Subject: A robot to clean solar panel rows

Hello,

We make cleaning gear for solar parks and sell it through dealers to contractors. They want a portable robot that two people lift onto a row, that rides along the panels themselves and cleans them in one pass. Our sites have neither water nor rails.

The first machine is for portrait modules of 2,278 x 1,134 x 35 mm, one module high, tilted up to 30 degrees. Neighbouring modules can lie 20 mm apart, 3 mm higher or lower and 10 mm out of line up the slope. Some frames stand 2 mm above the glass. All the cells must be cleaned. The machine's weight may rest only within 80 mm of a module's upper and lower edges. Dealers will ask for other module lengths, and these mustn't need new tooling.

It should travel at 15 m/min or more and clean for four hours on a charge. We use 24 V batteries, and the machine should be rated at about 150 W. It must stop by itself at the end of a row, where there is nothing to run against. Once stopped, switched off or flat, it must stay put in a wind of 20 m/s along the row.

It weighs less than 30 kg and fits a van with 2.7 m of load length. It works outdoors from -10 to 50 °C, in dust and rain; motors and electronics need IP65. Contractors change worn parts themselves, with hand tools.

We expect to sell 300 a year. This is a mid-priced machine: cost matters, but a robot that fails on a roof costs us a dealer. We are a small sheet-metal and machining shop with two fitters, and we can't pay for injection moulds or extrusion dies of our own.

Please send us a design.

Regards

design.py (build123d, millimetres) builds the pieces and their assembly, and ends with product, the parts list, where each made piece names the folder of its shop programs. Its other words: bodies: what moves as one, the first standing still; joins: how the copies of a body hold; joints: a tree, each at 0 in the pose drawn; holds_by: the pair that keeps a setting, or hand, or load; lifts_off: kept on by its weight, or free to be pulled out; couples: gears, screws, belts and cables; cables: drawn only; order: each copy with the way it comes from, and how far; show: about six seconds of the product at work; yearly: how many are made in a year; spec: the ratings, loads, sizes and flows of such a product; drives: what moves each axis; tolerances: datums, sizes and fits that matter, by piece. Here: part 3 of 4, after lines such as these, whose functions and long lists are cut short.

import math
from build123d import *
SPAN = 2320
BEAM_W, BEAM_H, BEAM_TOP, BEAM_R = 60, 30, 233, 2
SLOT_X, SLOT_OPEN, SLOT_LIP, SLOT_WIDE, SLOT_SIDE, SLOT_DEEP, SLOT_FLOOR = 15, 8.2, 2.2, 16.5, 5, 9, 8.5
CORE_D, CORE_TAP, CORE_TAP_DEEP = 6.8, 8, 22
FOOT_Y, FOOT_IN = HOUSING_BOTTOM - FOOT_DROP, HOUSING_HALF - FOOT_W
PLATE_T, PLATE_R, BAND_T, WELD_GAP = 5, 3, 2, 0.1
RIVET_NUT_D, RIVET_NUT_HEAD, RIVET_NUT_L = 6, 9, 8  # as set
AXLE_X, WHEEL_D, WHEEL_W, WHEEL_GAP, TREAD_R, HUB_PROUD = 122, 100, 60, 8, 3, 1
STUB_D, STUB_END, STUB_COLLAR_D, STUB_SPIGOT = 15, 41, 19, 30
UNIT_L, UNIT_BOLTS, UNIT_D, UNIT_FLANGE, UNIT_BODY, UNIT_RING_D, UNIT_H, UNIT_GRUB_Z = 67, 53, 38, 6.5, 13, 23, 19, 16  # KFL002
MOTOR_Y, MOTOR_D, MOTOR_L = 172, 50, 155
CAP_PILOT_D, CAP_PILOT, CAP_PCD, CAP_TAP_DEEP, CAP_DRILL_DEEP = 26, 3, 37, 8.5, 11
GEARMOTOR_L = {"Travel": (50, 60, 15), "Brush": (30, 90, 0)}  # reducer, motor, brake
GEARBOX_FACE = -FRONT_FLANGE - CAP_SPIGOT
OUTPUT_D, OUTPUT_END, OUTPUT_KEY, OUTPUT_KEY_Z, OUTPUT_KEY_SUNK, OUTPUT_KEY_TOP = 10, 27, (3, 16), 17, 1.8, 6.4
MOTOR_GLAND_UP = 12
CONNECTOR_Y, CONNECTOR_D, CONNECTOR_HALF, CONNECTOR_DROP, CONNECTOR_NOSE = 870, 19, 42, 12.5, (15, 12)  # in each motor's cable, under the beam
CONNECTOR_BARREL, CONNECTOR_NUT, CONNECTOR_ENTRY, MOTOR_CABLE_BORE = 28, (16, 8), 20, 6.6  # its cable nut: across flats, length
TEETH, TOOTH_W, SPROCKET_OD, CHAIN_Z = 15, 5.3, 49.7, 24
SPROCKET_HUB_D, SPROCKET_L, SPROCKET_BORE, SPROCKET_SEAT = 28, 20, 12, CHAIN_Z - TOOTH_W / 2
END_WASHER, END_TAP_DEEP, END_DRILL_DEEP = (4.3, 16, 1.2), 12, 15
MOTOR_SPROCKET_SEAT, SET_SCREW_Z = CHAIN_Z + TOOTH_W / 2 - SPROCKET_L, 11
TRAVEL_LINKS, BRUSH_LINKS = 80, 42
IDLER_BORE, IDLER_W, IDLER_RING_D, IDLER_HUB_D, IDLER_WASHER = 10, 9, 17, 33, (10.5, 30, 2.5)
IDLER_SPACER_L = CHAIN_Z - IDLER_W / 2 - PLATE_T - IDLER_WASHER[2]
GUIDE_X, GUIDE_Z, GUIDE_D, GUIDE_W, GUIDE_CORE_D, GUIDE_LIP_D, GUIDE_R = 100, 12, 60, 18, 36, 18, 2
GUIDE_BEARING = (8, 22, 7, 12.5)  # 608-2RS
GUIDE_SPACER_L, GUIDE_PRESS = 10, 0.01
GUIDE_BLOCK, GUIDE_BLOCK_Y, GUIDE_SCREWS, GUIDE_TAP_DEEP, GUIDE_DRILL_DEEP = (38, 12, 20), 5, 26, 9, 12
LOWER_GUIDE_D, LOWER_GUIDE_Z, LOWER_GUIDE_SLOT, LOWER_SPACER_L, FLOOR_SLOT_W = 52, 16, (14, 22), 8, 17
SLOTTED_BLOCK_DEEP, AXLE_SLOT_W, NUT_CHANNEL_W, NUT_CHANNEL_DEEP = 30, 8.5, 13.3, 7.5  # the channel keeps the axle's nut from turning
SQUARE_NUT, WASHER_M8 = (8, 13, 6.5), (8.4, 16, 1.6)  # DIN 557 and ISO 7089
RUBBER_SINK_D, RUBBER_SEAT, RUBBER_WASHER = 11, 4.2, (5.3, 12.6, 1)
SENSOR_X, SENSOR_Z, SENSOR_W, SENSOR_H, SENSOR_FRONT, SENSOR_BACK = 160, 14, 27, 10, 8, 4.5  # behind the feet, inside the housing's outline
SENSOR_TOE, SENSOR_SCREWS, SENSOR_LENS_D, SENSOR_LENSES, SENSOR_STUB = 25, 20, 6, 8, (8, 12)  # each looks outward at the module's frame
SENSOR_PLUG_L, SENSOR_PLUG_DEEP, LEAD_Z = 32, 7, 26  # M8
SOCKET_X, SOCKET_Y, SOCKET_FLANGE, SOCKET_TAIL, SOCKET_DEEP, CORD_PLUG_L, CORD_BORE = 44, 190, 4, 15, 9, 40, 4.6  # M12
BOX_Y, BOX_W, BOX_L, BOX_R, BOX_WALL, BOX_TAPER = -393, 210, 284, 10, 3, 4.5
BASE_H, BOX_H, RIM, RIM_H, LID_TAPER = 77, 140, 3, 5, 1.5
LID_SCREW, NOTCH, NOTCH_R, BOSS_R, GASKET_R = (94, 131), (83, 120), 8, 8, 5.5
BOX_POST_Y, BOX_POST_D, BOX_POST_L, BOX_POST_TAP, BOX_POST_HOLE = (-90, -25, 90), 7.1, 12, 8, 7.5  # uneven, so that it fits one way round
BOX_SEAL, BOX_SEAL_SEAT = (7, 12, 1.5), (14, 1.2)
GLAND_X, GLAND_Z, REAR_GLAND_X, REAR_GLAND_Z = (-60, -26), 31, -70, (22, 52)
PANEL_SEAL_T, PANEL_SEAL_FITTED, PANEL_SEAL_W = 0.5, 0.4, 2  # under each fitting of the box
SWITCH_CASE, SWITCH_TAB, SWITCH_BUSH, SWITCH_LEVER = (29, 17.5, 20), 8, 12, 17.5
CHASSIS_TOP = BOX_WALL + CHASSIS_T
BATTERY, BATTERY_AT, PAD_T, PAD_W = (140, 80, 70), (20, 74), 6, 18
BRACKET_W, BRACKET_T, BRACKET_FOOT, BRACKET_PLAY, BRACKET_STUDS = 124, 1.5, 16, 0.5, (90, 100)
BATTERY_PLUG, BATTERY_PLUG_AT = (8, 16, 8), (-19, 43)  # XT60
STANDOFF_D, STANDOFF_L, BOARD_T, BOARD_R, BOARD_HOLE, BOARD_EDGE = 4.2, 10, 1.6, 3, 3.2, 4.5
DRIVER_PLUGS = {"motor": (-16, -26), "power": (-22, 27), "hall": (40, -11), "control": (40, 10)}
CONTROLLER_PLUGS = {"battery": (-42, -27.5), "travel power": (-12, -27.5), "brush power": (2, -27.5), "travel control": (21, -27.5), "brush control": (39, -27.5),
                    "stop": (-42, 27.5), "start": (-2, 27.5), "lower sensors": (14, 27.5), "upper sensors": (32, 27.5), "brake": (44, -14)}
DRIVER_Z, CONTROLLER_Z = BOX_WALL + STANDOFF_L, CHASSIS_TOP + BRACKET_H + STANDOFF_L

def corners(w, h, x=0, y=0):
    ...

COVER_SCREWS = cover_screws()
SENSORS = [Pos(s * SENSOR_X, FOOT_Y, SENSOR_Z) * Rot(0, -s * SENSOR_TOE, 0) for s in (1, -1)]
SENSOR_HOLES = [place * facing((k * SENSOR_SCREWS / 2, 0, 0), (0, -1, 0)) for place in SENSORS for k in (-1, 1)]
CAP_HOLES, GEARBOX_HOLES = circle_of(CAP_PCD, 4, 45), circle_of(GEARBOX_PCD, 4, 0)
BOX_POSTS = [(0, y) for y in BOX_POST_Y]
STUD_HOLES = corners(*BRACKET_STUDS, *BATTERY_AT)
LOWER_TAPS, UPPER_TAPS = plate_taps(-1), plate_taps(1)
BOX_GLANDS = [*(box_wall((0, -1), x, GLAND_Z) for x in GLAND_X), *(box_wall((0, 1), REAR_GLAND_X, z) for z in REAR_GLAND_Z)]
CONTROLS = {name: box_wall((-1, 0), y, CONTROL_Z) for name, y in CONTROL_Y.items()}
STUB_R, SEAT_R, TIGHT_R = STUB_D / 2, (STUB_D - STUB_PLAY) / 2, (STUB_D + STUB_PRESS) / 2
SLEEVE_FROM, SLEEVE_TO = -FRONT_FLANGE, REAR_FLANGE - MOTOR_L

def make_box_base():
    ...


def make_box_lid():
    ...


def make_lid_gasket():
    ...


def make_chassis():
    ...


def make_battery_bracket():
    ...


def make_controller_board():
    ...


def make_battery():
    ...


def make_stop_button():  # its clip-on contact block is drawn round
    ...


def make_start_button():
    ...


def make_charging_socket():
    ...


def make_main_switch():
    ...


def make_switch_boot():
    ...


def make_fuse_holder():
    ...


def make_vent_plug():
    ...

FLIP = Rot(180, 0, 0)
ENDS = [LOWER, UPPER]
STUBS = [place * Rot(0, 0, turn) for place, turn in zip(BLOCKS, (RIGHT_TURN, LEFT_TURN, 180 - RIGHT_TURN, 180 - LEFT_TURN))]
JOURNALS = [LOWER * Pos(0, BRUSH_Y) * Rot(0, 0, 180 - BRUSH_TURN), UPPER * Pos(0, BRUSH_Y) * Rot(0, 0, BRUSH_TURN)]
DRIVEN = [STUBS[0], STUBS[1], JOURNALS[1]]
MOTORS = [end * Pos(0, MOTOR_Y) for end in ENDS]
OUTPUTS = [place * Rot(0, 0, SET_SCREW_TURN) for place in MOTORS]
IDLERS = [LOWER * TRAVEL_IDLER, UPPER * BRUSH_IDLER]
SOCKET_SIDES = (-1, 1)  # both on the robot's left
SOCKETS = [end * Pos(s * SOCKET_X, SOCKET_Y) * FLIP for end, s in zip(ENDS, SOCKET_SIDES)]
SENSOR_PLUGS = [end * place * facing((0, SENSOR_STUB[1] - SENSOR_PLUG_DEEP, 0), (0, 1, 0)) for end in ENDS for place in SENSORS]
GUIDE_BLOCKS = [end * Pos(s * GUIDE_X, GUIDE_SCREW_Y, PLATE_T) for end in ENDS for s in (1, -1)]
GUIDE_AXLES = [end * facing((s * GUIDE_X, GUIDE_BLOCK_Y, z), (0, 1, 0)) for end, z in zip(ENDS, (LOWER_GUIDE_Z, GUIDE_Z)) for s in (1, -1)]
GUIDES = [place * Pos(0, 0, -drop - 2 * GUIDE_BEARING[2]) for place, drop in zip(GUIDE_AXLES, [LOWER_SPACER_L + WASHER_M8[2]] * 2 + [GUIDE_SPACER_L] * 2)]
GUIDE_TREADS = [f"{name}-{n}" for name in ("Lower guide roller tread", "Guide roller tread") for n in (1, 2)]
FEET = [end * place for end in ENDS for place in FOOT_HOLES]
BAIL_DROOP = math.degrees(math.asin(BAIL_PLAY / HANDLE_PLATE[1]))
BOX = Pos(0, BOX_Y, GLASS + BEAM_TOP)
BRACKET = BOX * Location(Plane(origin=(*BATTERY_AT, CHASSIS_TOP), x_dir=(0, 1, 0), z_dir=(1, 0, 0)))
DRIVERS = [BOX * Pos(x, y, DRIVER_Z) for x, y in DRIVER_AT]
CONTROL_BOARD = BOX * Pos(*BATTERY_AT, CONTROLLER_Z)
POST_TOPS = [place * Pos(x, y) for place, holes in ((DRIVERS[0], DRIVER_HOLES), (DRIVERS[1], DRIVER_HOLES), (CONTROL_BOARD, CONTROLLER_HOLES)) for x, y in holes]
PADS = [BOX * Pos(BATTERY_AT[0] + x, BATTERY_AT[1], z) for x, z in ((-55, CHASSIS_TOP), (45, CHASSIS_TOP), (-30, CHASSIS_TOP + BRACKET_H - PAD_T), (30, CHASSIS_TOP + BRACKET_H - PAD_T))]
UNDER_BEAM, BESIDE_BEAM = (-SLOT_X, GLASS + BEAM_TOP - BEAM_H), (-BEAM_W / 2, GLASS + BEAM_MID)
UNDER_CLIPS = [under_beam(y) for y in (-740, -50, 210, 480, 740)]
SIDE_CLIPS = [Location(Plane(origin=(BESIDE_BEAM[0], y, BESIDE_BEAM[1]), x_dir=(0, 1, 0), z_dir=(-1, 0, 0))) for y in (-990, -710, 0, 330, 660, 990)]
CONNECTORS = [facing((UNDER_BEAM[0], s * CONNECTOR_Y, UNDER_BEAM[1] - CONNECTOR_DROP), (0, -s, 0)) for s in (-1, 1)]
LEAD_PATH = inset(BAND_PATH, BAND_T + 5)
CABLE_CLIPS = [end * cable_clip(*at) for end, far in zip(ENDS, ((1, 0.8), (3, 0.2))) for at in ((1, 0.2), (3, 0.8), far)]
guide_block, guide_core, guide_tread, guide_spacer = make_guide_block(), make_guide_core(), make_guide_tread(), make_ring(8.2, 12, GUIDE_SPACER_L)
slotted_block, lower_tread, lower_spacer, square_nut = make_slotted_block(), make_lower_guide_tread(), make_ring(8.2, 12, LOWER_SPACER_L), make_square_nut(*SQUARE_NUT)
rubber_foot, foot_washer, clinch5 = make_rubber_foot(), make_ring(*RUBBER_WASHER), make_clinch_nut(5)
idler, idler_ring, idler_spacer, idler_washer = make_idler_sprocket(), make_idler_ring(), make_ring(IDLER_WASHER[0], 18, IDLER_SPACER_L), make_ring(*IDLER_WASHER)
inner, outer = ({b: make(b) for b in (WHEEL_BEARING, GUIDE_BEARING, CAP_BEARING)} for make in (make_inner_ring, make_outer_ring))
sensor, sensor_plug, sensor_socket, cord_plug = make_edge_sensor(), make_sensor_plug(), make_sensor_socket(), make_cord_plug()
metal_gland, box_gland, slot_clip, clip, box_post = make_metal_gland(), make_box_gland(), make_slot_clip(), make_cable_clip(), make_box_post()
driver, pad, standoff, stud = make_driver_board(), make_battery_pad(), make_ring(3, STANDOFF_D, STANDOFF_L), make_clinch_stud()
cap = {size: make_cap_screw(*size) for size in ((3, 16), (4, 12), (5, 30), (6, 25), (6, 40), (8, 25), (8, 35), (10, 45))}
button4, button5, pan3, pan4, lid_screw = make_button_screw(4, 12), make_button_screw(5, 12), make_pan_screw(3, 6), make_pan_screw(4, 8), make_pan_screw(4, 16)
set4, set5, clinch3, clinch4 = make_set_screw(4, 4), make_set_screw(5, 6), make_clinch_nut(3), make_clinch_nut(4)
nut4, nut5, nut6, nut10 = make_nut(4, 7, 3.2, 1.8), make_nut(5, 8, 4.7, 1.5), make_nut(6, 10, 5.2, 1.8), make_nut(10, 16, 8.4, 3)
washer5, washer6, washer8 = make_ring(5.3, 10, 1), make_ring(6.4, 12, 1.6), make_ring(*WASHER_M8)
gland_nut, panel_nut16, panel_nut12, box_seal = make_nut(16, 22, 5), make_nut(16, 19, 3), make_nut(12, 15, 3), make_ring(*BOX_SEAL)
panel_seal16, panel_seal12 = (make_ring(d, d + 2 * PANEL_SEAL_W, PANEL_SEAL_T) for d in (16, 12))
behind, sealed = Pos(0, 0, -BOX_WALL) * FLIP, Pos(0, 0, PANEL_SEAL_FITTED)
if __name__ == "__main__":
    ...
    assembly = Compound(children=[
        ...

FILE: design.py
        *[place * Pos(0, 0, CHAIN_Z) * idler_ring for place in IDLERS],  # Idler inner ring
        *[place * Pos(0, 0, PLATE_T + IDLER_WASHER[2]) * idler_spacer for place in IDLERS],  # Idler spacer
        *[place * Pos(0, 0, z) * idler_washer for place in IDLERS for z in (PLATE_T, -IDLER_WASHER[2])],  # Idler washer
        *[place * Pos(0, 0, CHAIN_Z + IDLER_W / 2) * cap[10, 45] for place in IDLERS],  # Idler bolt
        *[place * Pos(0, 0, -IDLER_WASHER[2]) * FLIP * nut10 for place in IDLERS],  # Idler nut
        *[place * slotted_block for place in GUIDE_BLOCKS[:2]],  # Slotted guide block
        *[place * guide_block for place in GUIDE_BLOCKS[2:]],  # Guide block
        *[place * Pos(s * GUIDE_SCREWS / 2, 0, -PLATE_T) * FLIP * button5 for place in GUIDE_BLOCKS for s in (1, -1)],  # Guide block screw, thread lock
        *[place * guide_core for place in GUIDES],  # Guide roller core
        *[place * Pos(0, 0, GUIDE_W / 2) * lower_tread for place in GUIDES[:2]],  # Lower guide roller tread
        *[place * Pos(0, 0, GUIDE_W / 2) * guide_tread for place in GUIDES[2:]],  # Guide roller tread
        *[place * Pos(0, 0, k * GUIDE_BEARING[2]) * outer[GUIDE_BEARING] for place in GUIDES for k in (0, 1)],  # Guide bearing outer ring
        *[place * Pos(0, 0, k * GUIDE_BEARING[2]) * inner[GUIDE_BEARING] for place in GUIDES for k in (0, 1)],  # Guide bearing inner ring
        *[place * Pos(0, 0, 2 * GUIDE_BEARING[2]) * lower_spacer for place in GUIDES[:2]],  # Lower guide spacer
        *[place * Pos(0, 0, 2 * GUIDE_BEARING[2]) * guide_spacer for place in GUIDES[2:]],  # Guide spacer
        *[place * FLIP * washer8 for place in GUIDE_AXLES[:2]],  # Guide washer
        *[place * Pos(0, 0, GUIDE_BLOCK[1] - NUT_CHANNEL_DEEP) * square_nut for place in GUIDE_AXLES[:2]],  # Guide square nut
        *[place * FLIP * cap[8, 35] for place in GUIDES],  # Guide roller screw, thread lock
        *[place * rubber_foot for place in FEET],  # Rubber foot
        *[place * Pos(0, 0, RUBBER_SEAT) * FLIP * foot_washer for place in FEET],  # Rubber foot washer
        *[place * Pos(0, 0, RUBBER_SEAT) * button5 for place in FEET],  # Foot screw, thread lock
        *[place * Pos(0, 0, -BAND_T) * FLIP * clinch5 for place in FEET],  # Foot clinch nut
        *[end * place * sensor for end in ENDS for place in SENSORS],  # Edge sensor
        *[end * place * Pos(0, 0, SENSOR_H) * cap[3, 16] for end in ENDS for place in SENSOR_HOLES],  # Sensor screw, thread lock
        *[end * place * Pos(0, 0, -BAND_T) * FLIP * clinch3 for end in ENDS for place in SENSOR_HOLES],  # Sensor clinch nut
        *[place * sensor_plug for place in SENSOR_PLUGS],  # Sensor plug
        *[place * sensor_socket for place in SOCKETS],  # Sensor socket
        *[place * Pos(0, 0, SOCKET_FLANGE) * cord_plug for place in SOCKETS],  # Sensor cord plug
        *[place * clip for place in CABLE_CLIPS],  # Cable clip
        *[place * slot_clip for place in UNDER_CLIPS + SIDE_CLIPS],  # Slot clip
        BOX * make_box_base(),  # Box base-1
        BOX * make_box_lid(),  # Box lid-1
        BOX * make_lid_gasket(),  # Lid gasket-1
        *[BOX * Pos(x, y, BASE_H + RIM_H) * lid_screw for x, y in corners(2 * LID_SCREW[0], 2 * LID_SCREW[1])],  # Lid screw
        *[BOX * Pos(x, y, BOX_WALL - BOX_SEAL_SEAT[1]) * box_seal for x, y in BOX_POSTS],  # Box sealing washer
        BOX * Pos(0, 0, BOX_WALL) * make_chassis(),  # Mounting plate-1
        *[BOX * Pos(x, y, CHASSIS_TOP) * box_post for x, y in BOX_POSTS],  # Box standoff
        *[BOX * Pos(x, y, -BEAM_H) * FLIP * washer5 for x, y in BOX_POSTS],  # Box washer
        *[BOX * Pos(x, y, -BEAM_H - 1) * FLIP * cap[5, 30] for x, y in BOX_POSTS],  # Box screw, locking patch
        *[BOX * place * sealed * box_gland for place in BOX_GLANDS],  # Box cable gland
        *[BOX * place * behind * gland_nut for place in BOX_GLANDS],  # Gland locknut
        BOX * CONTROLS["stop"] * sealed * make_stop_button(),  # Emergency stop button-1
        BOX * CONTROLS["start"] * sealed * make_start_button(),  # Start button-1
        BOX * CONTROLS["charge"] * sealed * make_charging_socket(),  # Charging socket-1
        BOX * CONTROLS["main"] * Pos(0, 0, -BOX_WALL) * make_main_switch(),  # Main switch-1
        BOX * CONTROLS["main"] * sealed * make_switch_boot(),  # Switch boot-1
        BOX * CONTROLS["fuse"] * sealed * make_fuse_holder(),  # Fuse holder-1
        BOX * CONTROLS["vent"] * sealed * make_vent_plug(),  # Vent plug-1
        *[BOX * place * panel_seal16 for place in BOX_GLANDS + [CONTROLS[name] for name in ("stop", "start", "charge")]],  # Panel seal M16
        *[BOX * CONTROLS[name] * panel_seal12 for name in ("main", "fuse", "vent")],  # Panel seal M12
        *[BOX * CONTROLS[name] * behind * panel_nut16 for name in ("stop", "start", "charge")],  # Panel nut M16
        *[BOX * CONTROLS[name] * behind * panel_nut12 for name in ("fuse", "vent")],  # Panel nut M12
        *[place * pad for place in PADS],  # Battery pad
        BOX * Pos(*BATTERY_AT, CHASSIS_TOP + PAD_T) * make_battery(),  # Battery-1
        BRACKET * make_battery_bracket(),  # Battery bracket-1
        *[BOX * Pos(x, y, BOX_WALL) * stud for x, y in STUD_HOLES],  # Clinch stud
        *[BOX * Pos(x, y, CHASSIS_TOP + BRACKET_T) * nut4 for x, y in STUD_HOLES],  # Bracket nut
        *[place * Pos(0, 0, -STANDOFF_L) * standoff for place in POST_TOPS],  # Standoff
        *[place * driver for place in DRIVERS],  # Driver board
        CONTROL_BOARD * make_controller_board(),  # Controller board-1
        *[place * Pos(0, 0, BOARD_T) * pan3 for place in POST_TOPS],  # Board screw
    ])


# ---------------------------------------------------------------- pieces

def made(folder, material, finish, threads=()):
    return {"folder": folder, "material": material, "finish": finish, **({"threads": list(threads)} if threads else {})}


def bought(name, material, finish, grams, **more):
    return {"bought": name, "material": material, "finish": finish, "grams": grams, **more}


def standard(name, finish="stainless steel"):
    return {"bought": name, "finish": finish}


def thread(d, start, end, male=False, pitch=None):
    return {"male": male, "d": d, "pitch": pitch or {3: 0.5, 4: 0.7, 5: 0.8, 6: 1, 8: 1.25}[d], "from": list(start), "to": list(end)}


def plate_threads(taps):
    return [thread(d, (x, y, 0), (x, y, PLATE_T), pitch={16: 1.5}.get(d)) for x, y, d in taps]


def panel_thread(d, pitch, length):
    return [thread(d, (0, 0, 0), (0, 0, -length), True, pitch)]


def nut_thread(d, pitch, height):
    return [thread(d, (0, 0, 0), (0, 0, height), False, pitch)]


SHEET, BAR, PROFILE, STAINLESS, FREE_STAINLESS = "aluminium 5052-H32", "aluminium 6061-T6", "aluminium 6063-T6", "stainless steel 304", "stainless steel 303"
WHITE, SILVER, BRIGHT = "white paint", "aluminium", "stainless steel"
TRAVEL_MOTOR = "brushless DC planetary gear motor 42 mm, 24 V 40 W, 50:1, 60 rpm, 4.8 N m, class F, with Hall encoder, winding thermistor, spring-applied brake 0.15 N m (24 V, 3 W) and a bare lead"
BRUSH_MOTOR = "brushless DC planetary gear motor 42 mm, 24 V 80 W, 10:1, 300 rpm, 2.1 N m, class F, with Hall encoder, winding thermistor and a bare lead"
GEARBOX_THREADS = [thread(3, (x, y, GEARBOX_FACE), (x, y, GEARBOX_FACE - 7)) for x, y in GEARBOX_HOLES]
ENCLOSURE = "polycarbonate enclosure 284 x 210 x 140, IP67, UV-stabilised, with brass inserts"
FLANGE_UNIT = "oval flanged bearing unit KFL002, shaft 15, sealed, self-aligning"
IDLER = "idler sprocket 06B-1, 15 teeth, on a sealed ball bearing, bore 10"
MOTOR_CONNECTOR = "in-line motor connector, 15 pins (3 x 14 A, 12 x 3 A), keyed, push-pull, field-wired with crimp contacts, cable 5 to 8 mm, IP67"
RUBBER_FOOT = "rubber foot 30 x 22, 65 Shore A, screw hole M5, 21 kg"
GUIDE_THREADS = [thread(5, (s * GUIDE_SCREWS / 2, 0, 0), (s * GUIDE_SCREWS / 2, 0, GUIDE_TAP_DEEP)) for s in (1, -1)]
END_THREAD = [thread(4, (0, 0, STUB_END), (0, 0, STUB_END - END_TAP_DEEP))]
STRIP_BRUSH = "coiled strip brush, 0.2 nylon filament, 30 bore x 136, pitch 28, with end tabs"
PV_MODULE = "photovoltaic module 2278 x 1134 x 35, 144 half cells"

PIECES = {
    "Module frame": bought(PV_MODULE, "aluminium", SILVER, 2900, prop=True),
    "Module seal": bought(PV_MODULE, "silicone", "#d5dae0 rubber", 250, prop=True),
    "Module laminate": bought(PV_MODULE, "glass", "#d5dae0 plastic", 23050, prop=True),

    "Module cells": bought(PV_MODULE, "glass", "#0c101b plastic", 800, prop=True),
    "Beam": made("beam", PROFILE, SILVER, [thread(CORE_TAP, (x, 0, s * SPAN / 2), (x, 0, s * (SPAN / 2 - CORE_TAP_DEEP))) for x in (-SLOT_X, SLOT_X) for s in (1, -1)]),
    "Lower end plate": made("lower_plate", SHEET, WHITE, plate_threads(LOWER_TAPS)),
    "Upper end plate": made("upper_plate", SHEET, WHITE, plate_threads(UPPER_TAPS)),
    "Housing band": made("housing_band", SHEET, WHITE),
    "Housing floor": made("housing_floor", SHEET, WHITE),
    "Housing cover": made("housing_cover", SHEET, WHITE),
    "Cover gasket": bought("self-adhesive EPDM foam tape 15 x 1.5", "foam", "black rubber", 3),
    "Cover screw, thread lock": standard("ISO7380 M4x12"),
    "Cover rivet nut": bought("blind rivet nut M4, flat head, sheet 0.5-3, stainless", STAINLESS, BRIGHT, 1.4, threads=[thread(4, (0, 0, 4.5 - RIVET_NUT_L), (0, 0, -RIVET_NUT_L))]),
    "Beam washer": standard("ISO7089 M8"),
    "Beam dowel": standard("ISO2338 4x16"),
    "Beam screw, thread lock": standard("ISO4762 M8x25"),
    "Handle plate": made("handle_plate", STAINLESS, BRIGHT),
    "Handle strap": made("handle_strap", STAINLESS, BRIGHT),
    "Handle bail": made("handle_bail", STAINLESS, "polished stainless steel"),
    "Handle screw, thread lock": standard("ISO7045 M4x8", "brass"),
    "Handle clinch nut": standard("CLINCH M4"),
    "Bearing block": made("bearing_block", BAR, SILVER),
    "Block screw, thread lock": standard("ISO7380 M5x12"),
    "Wheel bearing outer ring": standard("BEARING 6002"),
    "Wheel bearing inner ring": standard("BEARING 6002"),
    "Bearing spacer": made("bearing_spacer", BAR, SILVER),
    "Bore circlip": bought("bore circlip DIN 472 32 x 1.2, groove 33.7 x 1.3", "stainless spring steel 301", BRIGHT, 2.3, flexible=True),
    "Wheel stub": made("wheel_stub", FREE_STAINLESS, BRIGHT, END_THREAD),
    "Shaft circlip": bought("shaft circlip DIN 471 15 x 1, groove 14.3 x 1.1", "stainless spring steel 301", BRIGHT, 0.7, flexible=True),
    "Wheel key": bought("parallel key DIN6885 A 5 x 5 x 20, stainless", STAINLESS, BRIGHT, 3.7),
    "Wheel hub": made("wheel_hub", BAR, "black anodised"),
    "Wheel tread": made("wheel_tread", "rubber", "#e2a03c rubber"),  # polyurethane, cast on the hub
    "Shaft clamp": made("shaft_clamp", BAR, SILVER),
    "Long shaft": made("long_shaft", STAINLESS, BRIGHT),
    "Shaft bolt": standard("ISO4762 M5x30"),
    "Shaft nut": standard("ISO7040 M5"),
    "Brush core": made("brush_core", STAINLESS, BRIGHT),
    "Brush bristles": bought(STRIP_BRUSH, "nylon bristle", "#0b0b0c rubber", 1800),
    "Brush end tab": bought(STRIP_BRUSH, STAINLESS, BRIGHT, 2.5),
    "Brush idle journal": made("idle_journal", STAINLESS, BRIGHT),
    "Brush drive journal": made("drive_journal", STAINLESS, BRIGHT, END_THREAD),
    "Brush bolt": standard("ISO4762 M6x40"),
    "Brush nut": standard("ISO7040 M6"),
    "Flange bearing housing": bought(FLANGE_UNIT, "zinc", "zinc", 65),
    "Flange bearing inner ring": bought(FLANGE_UNIT, "stainless steel 420", BRIGHT, 30, threads=[thread(4, (0, STUB_R, UNIT_GRUB_Z), (0, UNIT_RING_D / 2, UNIT_GRUB_Z))]),
    "Bearing grub screw, thread lock": standard("ISO4026 M4x4"),
    "Flange bearing washer": standard("ISO7089 M6"),
    "Flange bearing bolt": standard("ISO4762 M6x25"),
    "Flange bearing nut": standard("ISO7040 M6"),
    "Travel gearmotor case": bought(TRAVEL_MOTOR, "steel", "black paint", 830, threads=GEARBOX_THREADS),
    "Travel gearmotor shaft": bought(TRAVEL_MOTOR, "steel", "steel", 32),
    "Brush gearmotor case": bought(BRUSH_MOTOR, "steel", "black paint", 860, threads=GEARBOX_THREADS),
    "Brush gearmotor shaft": bought(BRUSH_MOTOR, "steel", "steel", 32),
    "Motor front cap": made("motor_front_cap", BAR, SILVER, [thread(4, (x, y, 0), (x, y, -CAP_TAP_DEEP)) for x, y in CAP_HOLES]),
    "Motor sleeve": made("motor_sleeve", PROFILE, "polished aluminium"),
    "Motor rear cap": made("motor_rear_cap", BAR, SILVER, [thread(12, (0, MOTOR_GLAND_UP, -MOTOR_L), (0, MOTOR_GLAND_UP, SLEEVE_TO), pitch=1.5)]),
    "Motor O-ring": standard("ORING 44x1.5", "black rubber"),
    "Output bearing outer ring": standard("BEARING 6900"),
    "Output bearing inner ring": standard("BEARING 6900"),
    "Shaft seal": bought("rotary shaft seal 10 x 22 x 7, type A, nbr", "rubber", "black rubber", 4.6),
    "Motor potting": bought("two-part silicone potting compound, pourable, 1.5 W/mK, 15 ml", "silicone", "grey rubber", 35),
    "Gearbox screw seal": bought("bonded seal M3, 3.6 x 7.5 x 1, nitrile, stainless", STAINLESS, BRIGHT, 0.2),  # its rubber lip is left off
    "Gearbox screw, thread lock": standard("ISO4762 M3x16"),
    "Motor screw, thread lock": standard("ISO4762 M4x12"),
    "Metal cable gland": bought("brass cable gland M12 x 1.5, long thread, cable 3 to 6.5 mm, with O-ring, IP68", "brass", "nickel-plated", 14, threads=panel_thread(12, 1.5, 10)),
    "Motor cable plug": bought(MOTOR_CONNECTOR, "PA6", "black plastic", 20),
    "Motor cable socket": bought(MOTOR_CONNECTOR, "PA6", "black plastic", 18),
    "Connector clip": bought(f"snap-in cable holder for slot 8, {CONNECTOR_D} mm", "PA6", "black plastic", 2),
    "Motor circlip": bought("shaft circlip DIN 471 10 x 1, groove 9.6 x 1.1", "stainless spring steel 301", BRIGHT, 0.4, flexible=True),
    "Motor key": bought("parallel key DIN6885 A 3 x 3 x 16, stainless", STAINLESS, BRIGHT, 1.1),
    "Motor sprocket": bought("sprocket 06B-1, 15 teeth, bore 10, keyway 3", "steel C45", "zinc steel", 125, threads=[thread(5, (SPROCKET_HUB_D / 2, 0, SET_SCREW_Z), (OUTPUT_KEY_TOP, 0, SET_SCREW_Z))]),
    "Sprocket key": bought("parallel key DIN6885 A 4 x 4 x 16, stainless", STAINLESS, BRIGHT, 1.9),
    "Axle sprocket": bought("sprocket 06B-1, 15 teeth, bore 12, keyway 4", "steel C45", "zinc steel", 119),
    "Sprocket washer": bought("large or penny washer M4, 16 x 1.2, stainless", STAINLESS, BRIGHT, 1.8),
    "Sprocket screw, thread lock": standard("ISO4762 M4x12"),
    "Sprocket set screw, thread lock": standard("ISO4026 M5x6"),
    "Travel chain": bought(f"roller chain 06B-1, simplex, {TRAVEL_LINKS} pitches, nickel-plated", "steel", "nickel-plated", 312),
    "Brush chain": bought(f"roller chain 06B-1, simplex, {BRUSH_LINKS} pitches, nickel-plated", "steel", "nickel-plated", 164),
    "Idler sprocket": bought(IDLER, "steel C45", "zinc steel", 68),
    "Idler inner ring": bought(IDLER, "bearing steel 100Cr6", "steel", 12),
    "Idler spacer": bought(f"spacer sleeve M10 x {IDLER_SPACER_L:g}, bore 10.5, outside 18, stainless", STAINLESS, BRIGHT, 16),
    "Idler washer": bought("large or penny washer ISO7093 M10, 30 x 2.5, stainless", STAINLESS, BRIGHT, 12),
    "Idler bolt": standard("ISO4762 M10x45"),
    "Idler nut": standard("ISO7040 M10"),
    "Guide block": made("guide_block", BAR, SILVER, [thread(8, (0, -GUIDE_BLOCK[1] / 2, GUIDE_Z - PLATE_T), (0, GUIDE_BLOCK[1] / 2, GUIDE_Z - PLATE_T)), *GUIDE_THREADS]),
    "Slotted guide block": made("slotted_block", BAR, SILVER, GUIDE_THREADS),
    "Guide block screw, thread lock": standard("ISO7380 M5x12"),
    "Guide roller core": made("guide_core", BAR, SILVER),
    "Guide roller tread": made("guide_tread", "rubber", "#24426e rubber"),  # polyurethane, cast on the core
    "Lower guide roller tread": made("lower_guide_tread", "rubber", "#24426e rubber"),  # polyurethane, cast on the core
    "Guide bearing outer ring": standard("BEARING 608"),
    "Guide bearing inner ring": standard("BEARING 608"),
    "Guide spacer": bought(f"bearing spacer M8 x {GUIDE_SPACER_L}, bore 8.2, outside 12, stainless", STAINLESS, BRIGHT, 4.8),
    "Lower guide spacer": bought(f"bearing spacer M8 x {LOWER_SPACER_L}, bore 8.2, outside 12, stainless", STAINLESS, BRIGHT, 3.8),
    "Guide washer": standard("ISO7089 M8"),
    "Guide square nut": bought("square nut DIN 557 M8, stainless", STAINLESS, BRIGHT, 6.3, threads=nut_thread(8, 1.25, SQUARE_NUT[2])),
    "Guide roller screw, thread lock": standard("ISO4762 M8x35"),
    "Rubber foot": bought(RUBBER_FOOT, "rubber EPDM", "#2f6fd0 rubber", 14),
    "Rubber foot washer": bought(RUBBER_FOOT, STAINLESS, BRIGHT, 0.8),
    "Foot screw, thread lock": standard("ISO7380 M5x12"),
    "Foot clinch nut": standard("CLINCH M5"),
    "Edge sensor": bought("miniature photoelectric proximity sensor, diffuse, range 60 mm, 24 V NPN, IP67, with plug M8", "PBT", "black plastic", 8, threads=[thread(8, (0, SENSOR_STUB[1], 0), (0, BAND_T, 0), True, 1)]),
    "Sensor plug": bought("cable socket M8 A, 3 pins, straight, moulded on the sensor harness, IP67", "TPU", "black plastic", 6, threads=nut_thread(8, 1, SENSOR_PLUG_DEEP)),
    "Sensor socket": bought("circular connector M12 A, 4 pins, panel, front mount, with O-ring, on the sensor harness, IP67", "brass", "nickel-plated", 21,
                            threads=[*panel_thread(16, 1.5, SOCKET_TAIL), thread(12, (0, 0, SOCKET_FLANGE), (0, 0, SOCKET_FLANGE - SOCKET_DEEP), pitch=1)]),
    "Sensor cord plug": bought("circular cable plug M12 A, 4 pins, straight, moulded on its cord, IP67", "TPU", "black plastic", 16, threads=panel_thread(12, 1, 8.5)),
    "Sensor screw, thread lock": standard("ISO4762 M3x16"),
    "Sensor clinch nut": standard("CLINCH M3"),
    "Cable clip": bought("self-adhesive cable clip, 5 mm", "PA6", "white plastic", 1),
    "Slot clip": bought("snap-in cable retainer for slot 8, 40 long", "PP", "grey plastic", 1),
    "Box base": bought(ENCLOSURE + ", drilled to order", "PC", "white plastic", 485, threads=[thread(4, (x, y, BASE_H), (x, y, BASE_H - 14)) for x, y in corners(2 * LID_SCREW[0], 2 * LID_SCREW[1])]),
    "Box lid": bought("lid of " + ENCLOSURE, "PC", "white plastic", 410),
    "Lid gasket": bought("silicone sponge cord 2 mm", "silicone", "grey rubber", 3),
    "Lid screw": standard("ISO7045 M4x16"),
    "Box sealing washer": bought("EPDM sealing washer 7 x 12 x 1.5", "rubber", "black rubber", 0.1),
    "Mounting plate": made("mounting_plate", SHEET, SILVER),
    "Box standoff": bought("self-clinching standoff M5 x 12, blind, stainless", STAINLESS, BRIGHT, 2.6, threads=[thread(5, (0, 0, -BOX_POST_L), (0, 0, BOX_POST_TAP - BOX_POST_L))]),
    "Box washer": standard("ISO7089 M5"),
    "Box screw, locking patch": standard("ISO4762 M5x30"),
    "Box cable gland": bought("nylon dome gland M16 x 1.5, long thread, IP68", "PA6", "#d9dbdc plastic", 7, threads=panel_thread(16, 1.5, 9)),
    "Gland locknut": bought("gland locknut M16 x 1.5, nylon", "PA6", "#d9dbdc plastic", 1.3, threads=nut_thread(16, 1.5, 5)),
    "Emergency stop button": bought("emergency stop button 16 mm, 30 mm head, twist release, 1 NC, IP65", "PA6", "red plastic", 14, threads=panel_thread(16, 1, 14)),
    "Start button": bought("push button 16 mm, momentary, 1 NO, IP67", STAINLESS, BRIGHT, 12, threads=panel_thread(16, 1, 14)),
    "Charging socket": bought("panel socket 16 mm, 2 poles, 5 A, with cap, IP67", "zinc", "nickel-plated", 16, threads=panel_thread(16, 1, 10)),
    "Main switch": bought("toggle switch M12, on-off, SPST, 15 A 28 V DC", "PA6", "black plastic", 22, threads=[thread(12, (0, 0, SWITCH_BUSH), (0, 0, 0), True, 1)]),
    "Switch boot": bought("toggle switch boot on its nut M12 x 1, IP67", "brass", "black rubber", 5, threads=nut_thread(12, 1, 9)),  # silicone moulded on a brass nut
    "Fuse holder": bought("panel fuse holder 12 mm with screw cap, IP67, fuse 5 x 20 T 10 A", "PA6", "black plastic", 8, threads=panel_thread(12, 1, 10)),
    "Vent plug": bought("membrane vent plug M12, IP68", "PA6", "#d9dbdc plastic", 2, threads=panel_thread(12, 1, 9)),
    "Panel seal M16": bought("EPDM sealing washer 16 x 20 x 0.5", "rubber", "grey rubber", 0.15),
    "Panel seal M12": bought("EPDM sealing washer 12 x 16 x 0.5", "rubber", "grey rubber", 0.1),
    "Panel nut M16": bought("panel nut M16 x 1", "brass", "nickel-plated", 3, threads=nut_thread(16, 1, 3)),
    "Panel nut M12": bought("panel nut M12 x 1", "brass", "nickel-plated", 2, threads=nut_thread(12, 1, 3)),
    "Battery pad": bought("self-adhesive EPDM foam pad 68 x 18 x 8", "foam", "black rubber", 1),
    "Battery": bought("lithium-ion battery pack 24 V 14 Ah, with protection board and thermistor, XT60 socket", "PVC", "#2a62b8 plastic", 1500),
    "Battery bracket": made("battery_bracket", SHEET, SILVER),
    "Clinch stud": standard("STUD M4x12"),
    "Bracket nut": standard("ISO10511 M4"),
    "Standoff": standard("STANDOFF M3x10"),
    "Driver board": made("driver_board", "FR4", "green"),
    "Controller board": made("controller_board", "FR4", "green"),
    "Board screw": standard("ISO7045 M3x6"),
}


# ---------------------------------------------------------------- order of assembly

UP, DOWN, OUTWARD = (0, 0, 1), (0, 0, -1), [(0, -1, 0), (0, 1, 0)]


def copies(name, *numbers):
    return [f"{name}-{n}" for n in numbers]


def lot(name, size, k=0):
    """The k-th lot of so many copies."""
    return copies(name, *range(k * size + 1, (k + 1) * size + 1))


def rings(bearing, n):
    return [f"{bearing} outer ring-{n}", f"{bearing} inner ring-{n}"]


def spot(place, *point):
    return [round(v, 3) for v in (place * Pos(*point)).position]


def toward(place, *way):
    return [round(v, 5) for v in (place * Pos(*way)).position - place.position]


def put(names, way=None, travel=0):
    return {"put": [names] if isinstance(names, str) else names, **({"from": list(way), "travel": travel} if way else {})}


def build(group, steps, way=None, travel=0):
    return [{"group": group, "steps": steps}, put("@" + group, way, travel)]


def motor_steps(e):
    """The sleeve passes the gearmotor with 1 mm of air all round, and the potting is poured afterwards. The lead's end is still bare:
    it is threaded through the sleeve, the rear cap and its gland, and gets its plug in cable_steps."""
    n, out, into, name = e + 1, OUTWARD[e], OUTWARD[1 - e], ("Travel", "Brush")[e]
    return [put(f"Motor front cap-{n}"), put(rings("Output bearing", n), out, 20), put(f"Shaft seal-{n}", out, 15), put(f"Motor O-ring-{2 * e + 1}", into, 15),
            put([f"{name} gearmotor case-1", f"{name} gearmotor shaft-1"], into, 50), put(lot("Gearbox screw seal", 4, e), out, 10), put(lot("Gearbox screw, thread lock", 4, e), out, 25),
            put(f"Motor sleeve-{n}", into, 140), {"put": [f"Motor potting-{n}"], "in_place": "poured"},
            *build(f"rear cap {n}", [put(f"Motor rear cap-{n}"), put(f"Motor O-ring-{2 * n}", out, 15), put(f"Metal cable gland-{n}", into, 15)], into, 20),
            put(f"Motor circlip-{n}", out, 25), put(f"Motor key-{n}", toward(OUTPUTS[e], 1, 0, 0), 10)]


def cartridge_steps(k):
    """Stub, bearings and block are pressed together at the bench, and go through the plate as one."""
    n, out, into = k + 1, OUTWARD[k // 2], OUTWARD[1 - k // 2]
    steps = [put(f"Wheel stub-{n}"), put(rings("Wheel bearing", 2 * n - 1), out, 60), put(f"Bearing spacer-{n}", out, 50), put(rings("Wheel bearing", 2 * n), out, 45), put(f"Shaft circlip-{n}", out, 35),
             put(f"Bearing block-{n}", into, 115), put(f"Bore circlip-{n}", out, 35), put(f"Wheel key-{n}", toward(STUBS[k], 1, 0, 0), 10)]
    return [*build(f"cartridge {n}", steps, out, 155), put(lot("Block screw, thread lock", 3, k), out, 45)]


def clamp_steps(k):
    up, down = toward(STUBS[k], 1, 0, 0), toward(STUBS[k], -1, 0, 0)
    return [put(f"Shaft clamp-{2 * k + 1}", up, 15), put(f"Shaft bolt-{k + 1}", up, 35), put(f"Shaft clamp-{2 * k + 2}", down, 20), put(f"Shaft nut-{k + 1}", down, 12)]


def axle_steps(k):
    """The tube lies in two rests. It goes onto the upper stub, and the lower stub comes through its wheel into it."""
    side = (1 - 2 * k, 0, 0)
    wheel = lambda n, way, travel: build(f"wheel {n}", [put(f"Wheel hub-{n}"), put(f"Wheel tread-{n}", OUTWARD[0], 65)], way, travel)  # treads come cast on
    return [*cartridge_steps(k + 2), *wheel(k + 3, OUTWARD[0], 100), {"put": [f"Long shaft-{k + 1}"], "path": [[0, -STUB_SPIGOT - 5, 0], [70 * side[0], 0, 0]]}, *clamp_steps(k + 2),
            *wheel(k + 1, side, 110), *cartridge_steps(k), *clamp_steps(k)]


def guide_steps(k):
    n, out, into = k + 1, OUTWARD[k // 2], OUTWARD[1 - k // 2]
    roller = [put(f"Guide roller core-{n}"), put(GUIDE_TREADS[k], DOWN, 20), put(rings("Guide bearing", 2 * n), DOWN, 20), put(rings("Guide bearing", 2 * n - 1), DOWN, 15),
              put(f"Guide roller screw, thread lock-{n}", DOWN, 45)]
    screws = put(lot("Guide block screw, thread lock", 2, k), into, 20)
    if k < 2:
        block = [put(f"Slotted guide block-{n}", out, 50), screws, put(f"Guide square nut-{n}", out, 45)]
        roller += [put(f"Lower guide spacer-{n}", UP, 30), put(f"Guide washer-{n}", UP, 20)]
    else:
        block = [put(f"Guide block-{n - 2}", out, 50), screws]
        roller += [put(f"Guide spacer-{n - 2}", UP, 30)]
    return block + build(f"guide roller {n}", roller, DOWN, 25)


def idler_steps(e):
    n, into = e + 1, OUTWARD[1 - e]
    stack = [put(f"Idler bolt-{n}"), put([f"Idler sprocket-{n}", f"Idler inner ring-{n}"], into, 50), put(f"Idler spacer-{n}", into, 40), put(f"Idler washer-{2 * n - 1}", into, 30)]
    return [*build(f"idler {n}", stack, OUTWARD[e], 70), put(f"Idler washer-{2 * n}", into, 20), put(f"Idler nut-{n}", into, 20)]


def housing_steps(e):
    n, out, into, name = e + 1, OUTWARD[e], OUTWARD[1 - e], ("Lower", "Upper")[e]
    steps = [put(f"{name} end plate-1"), put(f"Housing band-{n}", out, 20), put(f"Housing floor-{n}", out, 60), put(lot("Handle clinch nut", 4, e), DOWN, 10),
             put(lot("Sensor clinch nut", 4, e), UP, 10), put(lot("Foot clinch nut", 2, e), UP, 10), put(lot("Edge sensor", 2, e), DOWN, 15), put(lot("Sensor screw, thread lock", 4, e), DOWN, 25),
             *(put([f"Rubber foot-{k}", f"Rubber foot washer-{k}"], DOWN, 15) for k in (2 * n - 1, 2 * n)), put(lot("Foot screw, thread lock", 2, e), DOWN, 35),
             put(f"Sensor socket-{n}", into, 20), put(lot("Sensor plug", 2, e), UP, 10), put(lot("Cable clip", 3, e), out, 40), *guide_steps(2 * e), *guide_steps(2 * e + 1),
             put([f"Flange bearing housing-{n}", f"Flange bearing inner ring-{n}"], into, 20), put(lot("Flange bearing washer", 2, e), out, 50), put(lot("Flange bearing bolt", 2, e), out, 50),
             put(lot("Flange bearing nut", 2, e), into, 15), *idler_steps(e)]
    return steps + build(f"motor {n}", motor_steps(e), into, 40) + [put(lot("Motor screw, thread lock", 4, e), out, 50)]  # on a bare seat, with heat paste


def chain_steps(e):
    n, out, steps = e + 1, OUTWARD[e], []
    for k in ((0, 1), (2,))[e]:
        steps += [put(f"Sprocket key-{k + 1}", toward(DRIVEN[k], 1, 0, 0), 8), put(f"Axle sprocket-{k + 1}", out, 35), put(f"Sprocket washer-{k + 1}", out, 15), put(f"Sprocket screw, thread lock-{k + 1}", out, 25)]
    return steps + [put(f"Motor sprocket-{n}", out, 50), put(f"Sprocket set screw, thread lock-{n}", toward(OUTPUTS[e], 1, 0, 0), 180),
                    {"put": [("Travel chain-1", "Brush chain-1")[e]], "in_place": "wound"}]  # laid round and closed by a connecting link


def cable_steps(e):
    """Both halves of a motor's connector are crimped on after their cables have passed the glands."""
    n, out, into = e + 1, OUTWARD[e], OUTWARD[1 - e]
    return [put(f"Connector clip-{n}", DOWN, 8), put(f"Motor cable socket-{n}", DOWN, 15), put(f"Motor cable plug-{n}", out, 15), put(f"Sensor cord plug-{n}", into, 15)]


def cover_steps(e):
    ways = [toward(ENDS[e] * place, 0, 0, 1) for place in COVER_SCREWS]
    cover = [put(f"Housing cover-{e + 1}"), put(f"Cover gasket-{e + 1}", UP, 260), *(put(f"Cover rivet nut-{4 * e + k + 1}", way, 12) for k, way in enumerate(ways))]
    return build(f"cover {e + 1}", cover, OUTWARD[e], 30) + [put(f"Cover screw, thread lock-{4 * e + k + 1}", way, 15) for k, way in enumerate(ways)]


def box_steps():
    fittings = list(zip(lot("Box cable gland", 4), lot("Gland locknut", 4), BOX_GLANDS))
    fittings += [(outside, inside, CONTROLS[key]) for outside, inside, key in (
        ("Emergency stop button-1", "Panel nut M16-1", "stop"), ("Start button-1", "Panel nut M16-2", "start"), ("Charging socket-1", "Panel nut M16-3", "charge"),
        ("Switch boot-1", "Main switch-1", "main"), ("Fuse holder-1", "Panel nut M12-1", "fuse"), ("Vent plug-1", "Panel nut M12-2", "vent"))]
    plate = [put("Mounting plate-1"), put(lot("Box standoff", 3), UP, 15), put(lot("Standoff", 8), DOWN, 15), put(lot("Clinch stud", 4), DOWN, 15), put(copies("Battery pad", 1, 2), UP, 10)]
    bracket = [put("Battery bracket-1"), put(lot("Standoff", 4, 2), DOWN, 15), put(copies("Battery pad", 3, 4), DOWN, 10)]
    steps = [put("Box base-1"), put(lot("Box sealing washer", 3), UP, 80), *build("mounting plate", plate, UP, 90)]
    for (outside, inside, place), seal in zip(fittings, lot("Panel seal M16", 7) + lot("Panel seal M12", 3)):
        steps += [put(seal, toward(place, 0, 0, 1), 5), put(outside, toward(place, 0, 0, 1), 38), put(inside, toward(place, 0, 0, -1), 10 if "Gland" in inside else 35)]
    return steps + [put(lot("Driver board", 2), UP, 70), put(lot("Board screw", 8), UP, 70), put("Battery-1", UP, 80), *build("battery bracket", bracket, UP, 90), put(lot("Bracket nut", 4), UP, 80),
                    put("Controller board-1", UP, 10), put(lot("Board screw", 4, 2), UP, 10),
                    *build("lid", [put("Box lid-1"), put("Lid gasket-1", DOWN, 10)], UP, 60), put(lot("Lid screw", 4), UP, 70)]


def beam_screws(e):
    return [put(lot("Beam washer", 2, e), OUTWARD[e], 50), put(lot("Beam screw, thread lock", 2, e), OUTWARD[e], 50)]


BRUSH_STEPS = [put("Brush core-1"), put("Brush idle journal-1", OUTWARD[0], 30), put("Brush drive journal-1", OUTWARD[1], 30),
               {"put": ["Brush bristles-1"], "in_place": "wound"}, put(lot("Brush end tab", 2), toward(JOURNALS[0], 1, 0, 0), 60),  # the tabs come on the strip
               put(lot("Brush bolt", 2), toward(JOURNALS[0], 1, 0, 0), 45), put(lot("Brush nut", 2), toward(JOURNALS[0], -1, 0, 0), 12)]
ROBOT_STEPS = [
    *build("upper housing", housing_steps(1)),
    *build("beam", [put("Beam-1"), *(put(lot("Beam dowel", 2, e), OUTWARD[e], 15) for e in (0, 1))], OUTWARD[0], 20), *beam_screws(1),
    *build("box", box_steps(), UP, 20), put(lot("Box washer", 3), DOWN, 10), put(lot("Box screw, locking patch", 3), DOWN, 35),
    *build("brush", BRUSH_STEPS, OUTWARD[0], 70), *build("lower housing", housing_steps(0), OUTWARD[0], 30), *beam_screws(0),
    *(put(f"Bearing grub screw, thread lock-{k + 1}", toward(place, 1, 0, 0), 8) for k, place in enumerate(JOURNALS)),
    *axle_steps(0), *axle_steps(1), *chain_steps(0), *chain_steps(1), *cable_steps(0), *cable_steps(1),
    put(lot("Slot clip", len(UNDER_CLIPS)), DOWN, 8), put(lot("Slot clip", len(UNDER_CLIPS + SIDE_CLIPS))[len(UNDER_CLIPS):], (-1, 0, 0), 8),
    put(lot("Handle plate", 2), UP, 10), put(lot("Handle bail", 2), UP, 10), put(lot("Handle strap", 2), UP, 15), put(lot("Handle screw, thread lock", 8), UP, 15), *cover_steps(0), *cover_steps(1)]
MODULE_COPIES = ["Module frame-1", "Module seal-1", "Module laminate-1", "Module cells-1"]


def put_in(steps):
    return [name for step in steps for name in (put_in(step["steps"]) if "group" in step else step["put"]) if not name.startswith("@")]


# ---------------------------------------------------------------- what moves

def sprocket_parts(n):
    return [f"{piece}-{n}" for piece in ("Sprocket key", "Axle sprocket", "Sprocket washer", "Sprocket screw, thread lock")]


def axle(n):
    per_stub = ("Wheel stub", "Bearing spacer", "Shaft circlip", "Wheel key", "Wheel hub", "Wheel tread", "Shaft bolt", "Shaft nut")
    return ([name for piece in per_stub for name in copies(piece, n, n + 2)] + [name for piece in ("Wheel bearing inner ring", "Shaft clamp") for k in (n - 1, n + 1) for name in lot(piece, 2, k)]
            + [f"Long shaft-{n}", *sprocket_parts(n)])


MOVING = {
    "right axle": axle(1),
    "left axle": axle(2),
    "brush": ["Brush core-1", "Brush idle journal-1", "Brush drive journal-1", "Brush bristles-1", *sprocket_parts(3),
              *(name for piece in ("Brush end tab", "Brush bolt", "Brush nut", "Flange bearing inner ring", "Bearing grub screw, thread lock") for name in lot(piece, 2))],
    **{f"{name.lower()} motor": [f"{name} gearmotor shaft-1", *(f"{piece}-{n}" for piece in ("Output bearing inner ring", "Motor circlip", "Motor key", "Motor sprocket", "Sprocket set screw, thread lock"))]
       for n, name in ((1, "Travel"), (2, "Brush"))},
    "travel idler": ["Idler sprocket-1"],
    "brush idler": ["Idler sprocket-2"],
    **{f"guide roller {k + 1}": [f"Guide roller core-{k + 1}", GUIDE_TREADS[k], *lot("Guide bearing outer ring", 2, k)] for k in range(4)},
    "lower bail": ["Handle bail-1"],
    "upper bail": ["Handle bail-2"],
}
FRAME = [name for name in put_in(ROBOT_STEPS) if not any(name in body for body in MOVING.values())]
BAIL_SWING = round(180 + 2 * BAIL_DROOP, 1)  # from one edge of its plate over to the other
ROW, RUN = 380, 330


def hinge(name, place, axis=(0, 1, 0)):
    return {"name": name, "type": "hinge", "on": "frame", "moves": name, "at": spot(place, 0, 0, 0), "axis": list(axis)}


def sweep_to(x, brush_turns, seconds):
    """The treads and the upper guide rollers roll without slip."""
    roller = math.degrees(2 * x / GUIDE_D)
    return {"move": {"travel": x, "travel motor": math.degrees(2 * x / WHEEL_D), "brush motor": 360 * brush_turns, "guide roller 3": -roller, "guide roller 4": -roller}, "seconds": seconds, "steady": True}


JOINS = [
    *([a, b, "weld"] for n, name in ((1, "Lower"), (2, "Upper"))
      for a, b in ((f"{name} end plate-1", f"Housing band-{n}"), (f"{name} end plate-1", f"Housing floor-{n}"), (f"Housing band-{n}", f"Housing floor-{n}"))),
    *([name, f"Housing cover-{e + 1}", "crimp"] for e in (0, 1) for name in lot("Cover rivet nut", 4, e)),  # set with a riveting tool
    *([f"Cover gasket-{n}", f"Housing cover-{n}", "glue"] for n in (1, 2)),
    *([name, f"Housing band-{e + 1}", "press"] for e in (0, 1) for name in lot("Handle clinch nut", 4, e)),
    *([name, f"Housing floor-{e + 1}", "press"] for e in (0, 1) for name in lot("Sensor clinch nut", 4, e) + lot("Foot clinch nut", 2, e)),
    *([name, f"Housing band-{e + 1}", "glue"] for e in (0, 1) for name in lot("Cable clip", 3, e)),
    *([name, "Beam-1", "snap"] for name in lot("Slot clip", len(UNDER_CLIPS + SIDE_CLIPS)) + lot("Connector clip", 2)),
    *([f"Connector clip-{n}", f"Motor cable socket-{n}", "snap"] for n in (1, 2)),
    *([name, "Beam-1", "press"] for name in lot("Beam dowel", 4)),
    *([name, f"Wheel stub-{k + 1}", "press"] for k in range(4) for name in lot("Wheel bearing inner ring", 2, k)),
    *([f"Brush {end} journal-1", "Brush core-1", "weld"] for end in ("idle", "drive")),  # TIG, all round and dressed flush
    *([f"Wheel tread-{n}", f"Wheel hub-{n}", "overmould"] for n in range(1, 5)),
    *([name, f"Guide roller core-{k + 1}", "overmould"] for k, name in enumerate(GUIDE_TREADS)),
    *([name, f"Guide roller core-{k + 1}", "press"] for k in range(4) for name in lot("Guide bearing outer ring", 2, k)),
    *([f"Motor {end} cap-{n}", f"Motor sleeve-{n}", "glue"] for n in (1, 2) for end in ("front", "rear")),  # retaining compound
    *([f"Shaft seal-{n}", f"Motor front cap-{n}", "press"] for n in (1, 2)),
    *([f"Motor potting-{n}", name, "glue"] for n, case in ((1, "Travel"), (2, "Brush")) for name in (f"{case} gearmotor case-1", f"Motor sleeve-{n}")),  # it cures against both
    *([name, "Mounting plate-1", "press"] for name in lot("Standoff", 8) + lot("Clinch stud", 4) + lot("Box standoff", 3)),
    *([name, "Battery bracket-1", "press"] for name in lot("Standoff", 4, 2)),
    *([name, ("Mounting plate-1", "Battery bracket-1")[k], "glue"] for k in (0, 1) for name in lot("Battery pad", 2, k)),
]


# ---------------------------------------------------------------- cables

MOTOR_CABLE, SENSOR_CORD, SENSOR_LEAD, POWER_WIRE, BEND = 6.5, 4.5, 3, 2.6, 3.4  # diameters; bend radius in diameters
BOARD_TOP = CONTROLLER_Z + BOARD_T
SWITCH_DEEP = PANEL_SEAL_FITTED + BOX_WALL + SWITCH_CASE[2] + SWITCH_TAB


def cable(d, finish, points):
    """Straight runs through the points, with every corner rounded."""
    points, through = [Vector(*p) for p in points], []
    for a, b, c in zip(points, points[1:], points[2:]):
        u, v = (b - a).normalized(), (c - b).normalized()
        back = BEND * d * math.tan(math.radians(u.get_angle(v)) / 2)
        through += [(b - u * back, u), (b + v * back, v)]
    through = [(points[0], (points[1] - points[0]).normalized()), *through, (points[-1], (points[-1] - points[-2]).normalized())]
    return {"d": d, "finish": finish, "through": [["frame", [round(v, 2) for v in p], [round(v, 4) for v in way]] for p, way in through]}


def in_box(*points):
    return [spot(BOX, *p) for p in points]


def from_plug(board, at, rise):
    return [spot(board, *at, BOARD_T), spot(board, *at, BOARD_T + rise)]


def from_control(name, deep, run, side=0):
    return [spot(BOX * CONTROLS[name], side, 0, PANEL_SEAL_FITTED - deep), spot(BOX * CONTROLS[name], side, 0, -deep - run)]


def motor_cables(e):
    """From the motor to its connector; from there along the beam's bottom slot into the box, where the wires for phases, Hall sensors and brake part."""
    s, gland, driver = 2 * e - 1, BOX * BOX_GLANDS[2 * e], DRIVERS[e]
    slot_z, low_z, tip = UNDER_BEAM[1] + 5.7, UNDER_BEAM[1] - 16, spot(gland, 0, 0, 48)
    lead = [spot(MOTORS[e], 0, MOTOR_GLAND_UP, z) for z in (GEARBOX_FACE - sum(GEARMOTOR_L[("Travel", "Brush")[e]]), -MOTOR_L - 32)] + [spot(CONNECTORS[e], 0, 0, -CONNECTOR_HALF - run) for run in (14, -CONNECTOR_ENTRY)]
    fork = spot(driver, DRIVER_PLUGS["motor"][0] - 40, DRIVER_PLUGS["motor"][1] + 14 * (1 - e), 28)
    inside = [spot(gland, 0, 0, -34)] if e == 0 else [spot(gland, 0, 0, -24), *in_box((-60, 75, 18), (-58, -40, 20))]
    run = [*(spot(CONNECTORS[e], 0, 0, CONNECTOR_HALF + run) for run in (-CONNECTOR_ENTRY, 14)), (-SLOT_X, s * (CONNECTOR_Y - 100), slot_z),
           (-SLOT_X, tip[1] + s * 112, slot_z), (-SLOT_X, tip[1] + s * 62, low_z), (tip[0] + 8, tip[1] + s * 10, low_z), tip, *inside, fork]
    phases, hall = (from_plug(driver, DRIVER_PLUGS[name], 33)[::-1] for name in ("motor", "hall"))
    cables = [cable(MOTOR_CABLE, "black rubber", lead), cable(MOTOR_CABLE, "black rubber", run), cable(4, "black rubber", [fork, *phases]), cable(3, "grey plastic", [fork, spot(driver, -25, -8, 42), *hall])]
    if e == 0:
        cables.append(cable(2.4, "blue plastic", [fork, *in_box((0, -80, BOARD_TOP + 34)), *from_plug(CONTROL_BOARD, CONTROLLER_PLUGS["brake"], 34)[::-1]]))
    return cables


def sensor_lead(e, k):
    """One leg of a housing's harness: from a sensor's plug up the inside of the band to the socket. The legs differ in length and can't be swapped."""
    s, side, (x, y) = 1 - 2 * k, SOCKET_SIDES[e], LEAD_PATH[1]
    far, top = s != side, FOOT_Y + SENSOR_STUB[1] - SENSOR_PLUG_DEEP + SENSOR_PLUG_L
    slope = (Vector(LEAD_PATH[2]) - Vector(LEAD_PATH[1])) * (0.96 if far else 0.6) + Vector(LEAD_PATH[1])
    along = [(s * SENSOR_X, top, SENSOR_Z), (s * SENSOR_X, top + 8, SENSOR_Z), (s * x, top + 30, LEAD_Z), (s * x, y, LEAD_Z), (s * slope.X, slope.Y, LEAD_Z)] + [(side * 25, slope.Y, LEAD_Z)] * far
    along += [(side * SOCKET_X, SOCKET_Y + (0.6 if far else -0.6) * SENSOR_LEAD, z) for z in (LEAD_Z, SOCKET_TAIL)]
    return cable(SENSOR_LEAD, "black rubber", [spot(ENDS[e], *p) for p in along])


def sensor_cord(e):
    """From a housing's socket along the beam's side slot and into the box."""
    s, gland, z, slot_x = 2 * e - 1, BOX * BOX_GLANDS[2 * e + 1], BESIDE_BEAM[1], BESIDE_BEAM[0] + 5.5
    tip = spot(gland, 0, 0, 42)
    beam = [*(spot(SOCKETS[e], 0, 0, SOCKET_FLANGE + run) for run in (-SOCKET_DEEP, CORD_PLUG_L + 14)), (-42, s * (SPAN / 2 - 95), z), (slot_x, s * (SPAN / 2 - 130), z), (slot_x, tip[1] + s * 95, z), (-44, tip[1] + s * 55, z)]
    rise = [(-42, tip[1] - 22, tip[2] - 14)] if e == 0 else []
    inside = in_box(((-26, -108, BOARD_TOP + 28), (REAR_GLAND_X + 8, 116, BOARD_TOP + 28))[e])
    plug = from_plug(CONTROL_BOARD, CONTROLLER_PLUGS[("lower sensors", "upper sensors")[e]], 28)[::-1]
    return cable(SENSOR_CORD, "black rubber", [*beam, *rise, tip, spot(gland, 0, 0, -27), *inside, *plug])


def driver_cables(e):
    name, leads = ("travel", "brush")[e], []
    for kind, d, finish in (("power", 4.5, "red plastic"), ("control", 3.5, "grey plastic")):
        x, y = CONTROLLER_PLUGS[f"{name} {kind}"]
        leads.append(cable(d, finish, [*from_plug(CONTROL_BOARD, (x, y), 21), spot(CONTROL_BOARD, x, y - 42, BOARD_T + 21), *from_plug(DRIVERS[e], DRIVER_PLUGS[kind], 36)[::-1]]))
    return leads


def battery_lead(side, run):
    x, y, z = BATTERY_AT[0] - BATTERY[0] / 2 - BATTERY_PLUG[0], BATTERY_AT[1] + BATTERY_PLUG_AT[0] + 3.6 * side, CHASSIS_TOP + PAD_T + BATTERY_PLUG_AT[1]
    return in_box((x, y, z), (x - run, y, z))


def battery_plug(side):
    return from_plug(CONTROL_BOARD, (CONTROLLER_PLUGS["battery"][0] + 2.5 * side, CONTROLLER_PLUGS["battery"][1]), 20)[::-1]

# Rails
#   24 V (29.4 V when full), 6.6 A, 12.5 A peak: battery (XT60 plug) > slow 10 A fuse > main switch > controller (1.5 mm2, XT30 plug). The charging socket lies behind the fuse.
#   24 V awake, 0.1 A: a transistor on the controller > the sensors (200 mA fuse), and the stop button (100 mA fuse) > the relay's coil and the drivers' precharge.
#     Asleep, only the converter, the microcontroller and the receiver draw: 7 mA, nearly three months on a charge.
#   24 V switched, 12.5 A peak: the controller's relay > both drivers (1 mm2 twin, VH plugs). Behind a 500 mA fuse it feeds the brake too.
#     The controller reads this rail, and breaks off a precharge that isn't a quarter up after 50 ms (a sound robot takes 21 to 29) or three quarters up after 400 (131 to 262).
#   5 V, 0.5 A: the controller's step-down converter > its microcontroller and radio receiver.
#   12 V and 5 V, 30 mA: each driver's own regulators > gate drivers, microcontroller and Hall sensors.
# Loads and inputs
#   Travel motor, 2.3 A, 4.5 A peak: driver 1, by the lower motor cable (3 x 0.75 mm2 phases, 5 Hall wires, a thermistor wire, 2 brake wires) and its connector.
#   Brush motor, 4.3 A, 8 A peak: driver 2, by the upper motor cable (the same, with the brake wires spare). The Hall pulses are the encoders.
#   Heat leaves each motor through its potting into the sleeve, and from there into the air and, through the front cap, into the end plate: 1.0 K/W in all.
#     In air of 50 C, dry sweeping (12 W lost) takes the brush motor's sleeve to 63 C and its winding, at 1.5 K/W more, to 81 C; its rated torque (23 W in the motor,
#     14 in the reducer) takes them to 86 and 121 C. The windings are class F, 155 C: each driver folds its current back from 130 C, and stops at 145 C.
#   Travel brake, 0.13 A to open, pulsed down to 1 W while it runs: the controller's brake output, by the lower motor cable. Its springs close it whenever the robot stands,
#     sleeps, is off, flat or stopped. 0.15 N m x 50 holds 150 N at the treads; a wind of 20 m/s along the row pushes with 116 N.
#   A driver that loses its enable shorts the windings, after the stop button on the charge of its own capacitors, so the brake closes on a motor that has slowed.
#   Four edge sensors, 24 V NPN: controller inputs, by each housing's harness and four-core cord. Start and stop buttons: controller inputs, by twin leads.
#   Each wheel has a sensor that sees the frame 53 mm (upper) or 56 mm (lower) ahead of it. When either leading sensor loses the frame the robot brakes to a creep, within 12 mm;
#     if that sensor finds no frame within 32 mm of losing it, the row has ended, and the wheel stops 21 mm or more short of the edge.
#   Speed, direction, enable and tacho: controller to each driver, by a five-core lead.
CABLES = [
    *motor_cables(0), *motor_cables(1), *(sensor_lead(e, k) for e in (0, 1) for k in (0, 1)), sensor_cord(0), sensor_cord(1), *driver_cables(0), *driver_cables(1),
    cable(POWER_WIRE, "red plastic", battery_lead(-1, 13) + from_control("fuse", 30, 13, -3)[::-1]),
    cable(POWER_WIRE, "red plastic", from_control("fuse", 30, 12, 3) + from_control("main", SWITCH_DEEP, 11, -4.75)[::-1]),
    cable(POWER_WIRE, "red plastic", from_control("main", SWITCH_DEEP, 20, 4.75) + in_box((-52, -17, BOARD_TOP + 20)) + battery_plug(1)),
    cable(POWER_WIRE, "black plastic", battery_lead(1, 11) + in_box((-67, 60, BOARD_TOP + 20)) + battery_plug(-1)),
    cable(2, "red plastic", from_control("charge", 16, 24, 3) + from_control("fuse", 30, 9, 3)[::-1]),
    cable(2, "black plastic", from_control("charge", 16, 9, -3) + battery_lead(1, 12)[::-1]),
    cable(3, "yellow plastic", from_control("stop", 34, 13) + in_box((-62, -92, BOARD_TOP + 6), (-76, 100, BOARD_TOP + 18)) + from_plug(CONTROL_BOARD, CONTROLLER_PLUGS["stop"], 20)[::-1]),
    cable(3, "green plastic", from_control("start", 33, 13) + in_box((-68, -52, BOARD_TOP + 24)) + from_plug(CONTROL_BOARD, CONTROLLER_PLUGS["start"], 24)[::-1]),
]


def close_sizes(datums, *features):
    return {"general": "ISO 2768-mK", "datums": [list(p) for p in datums], "features": [{"at": list(p), "size": size, "ra": 0.8} for p, size in features]}
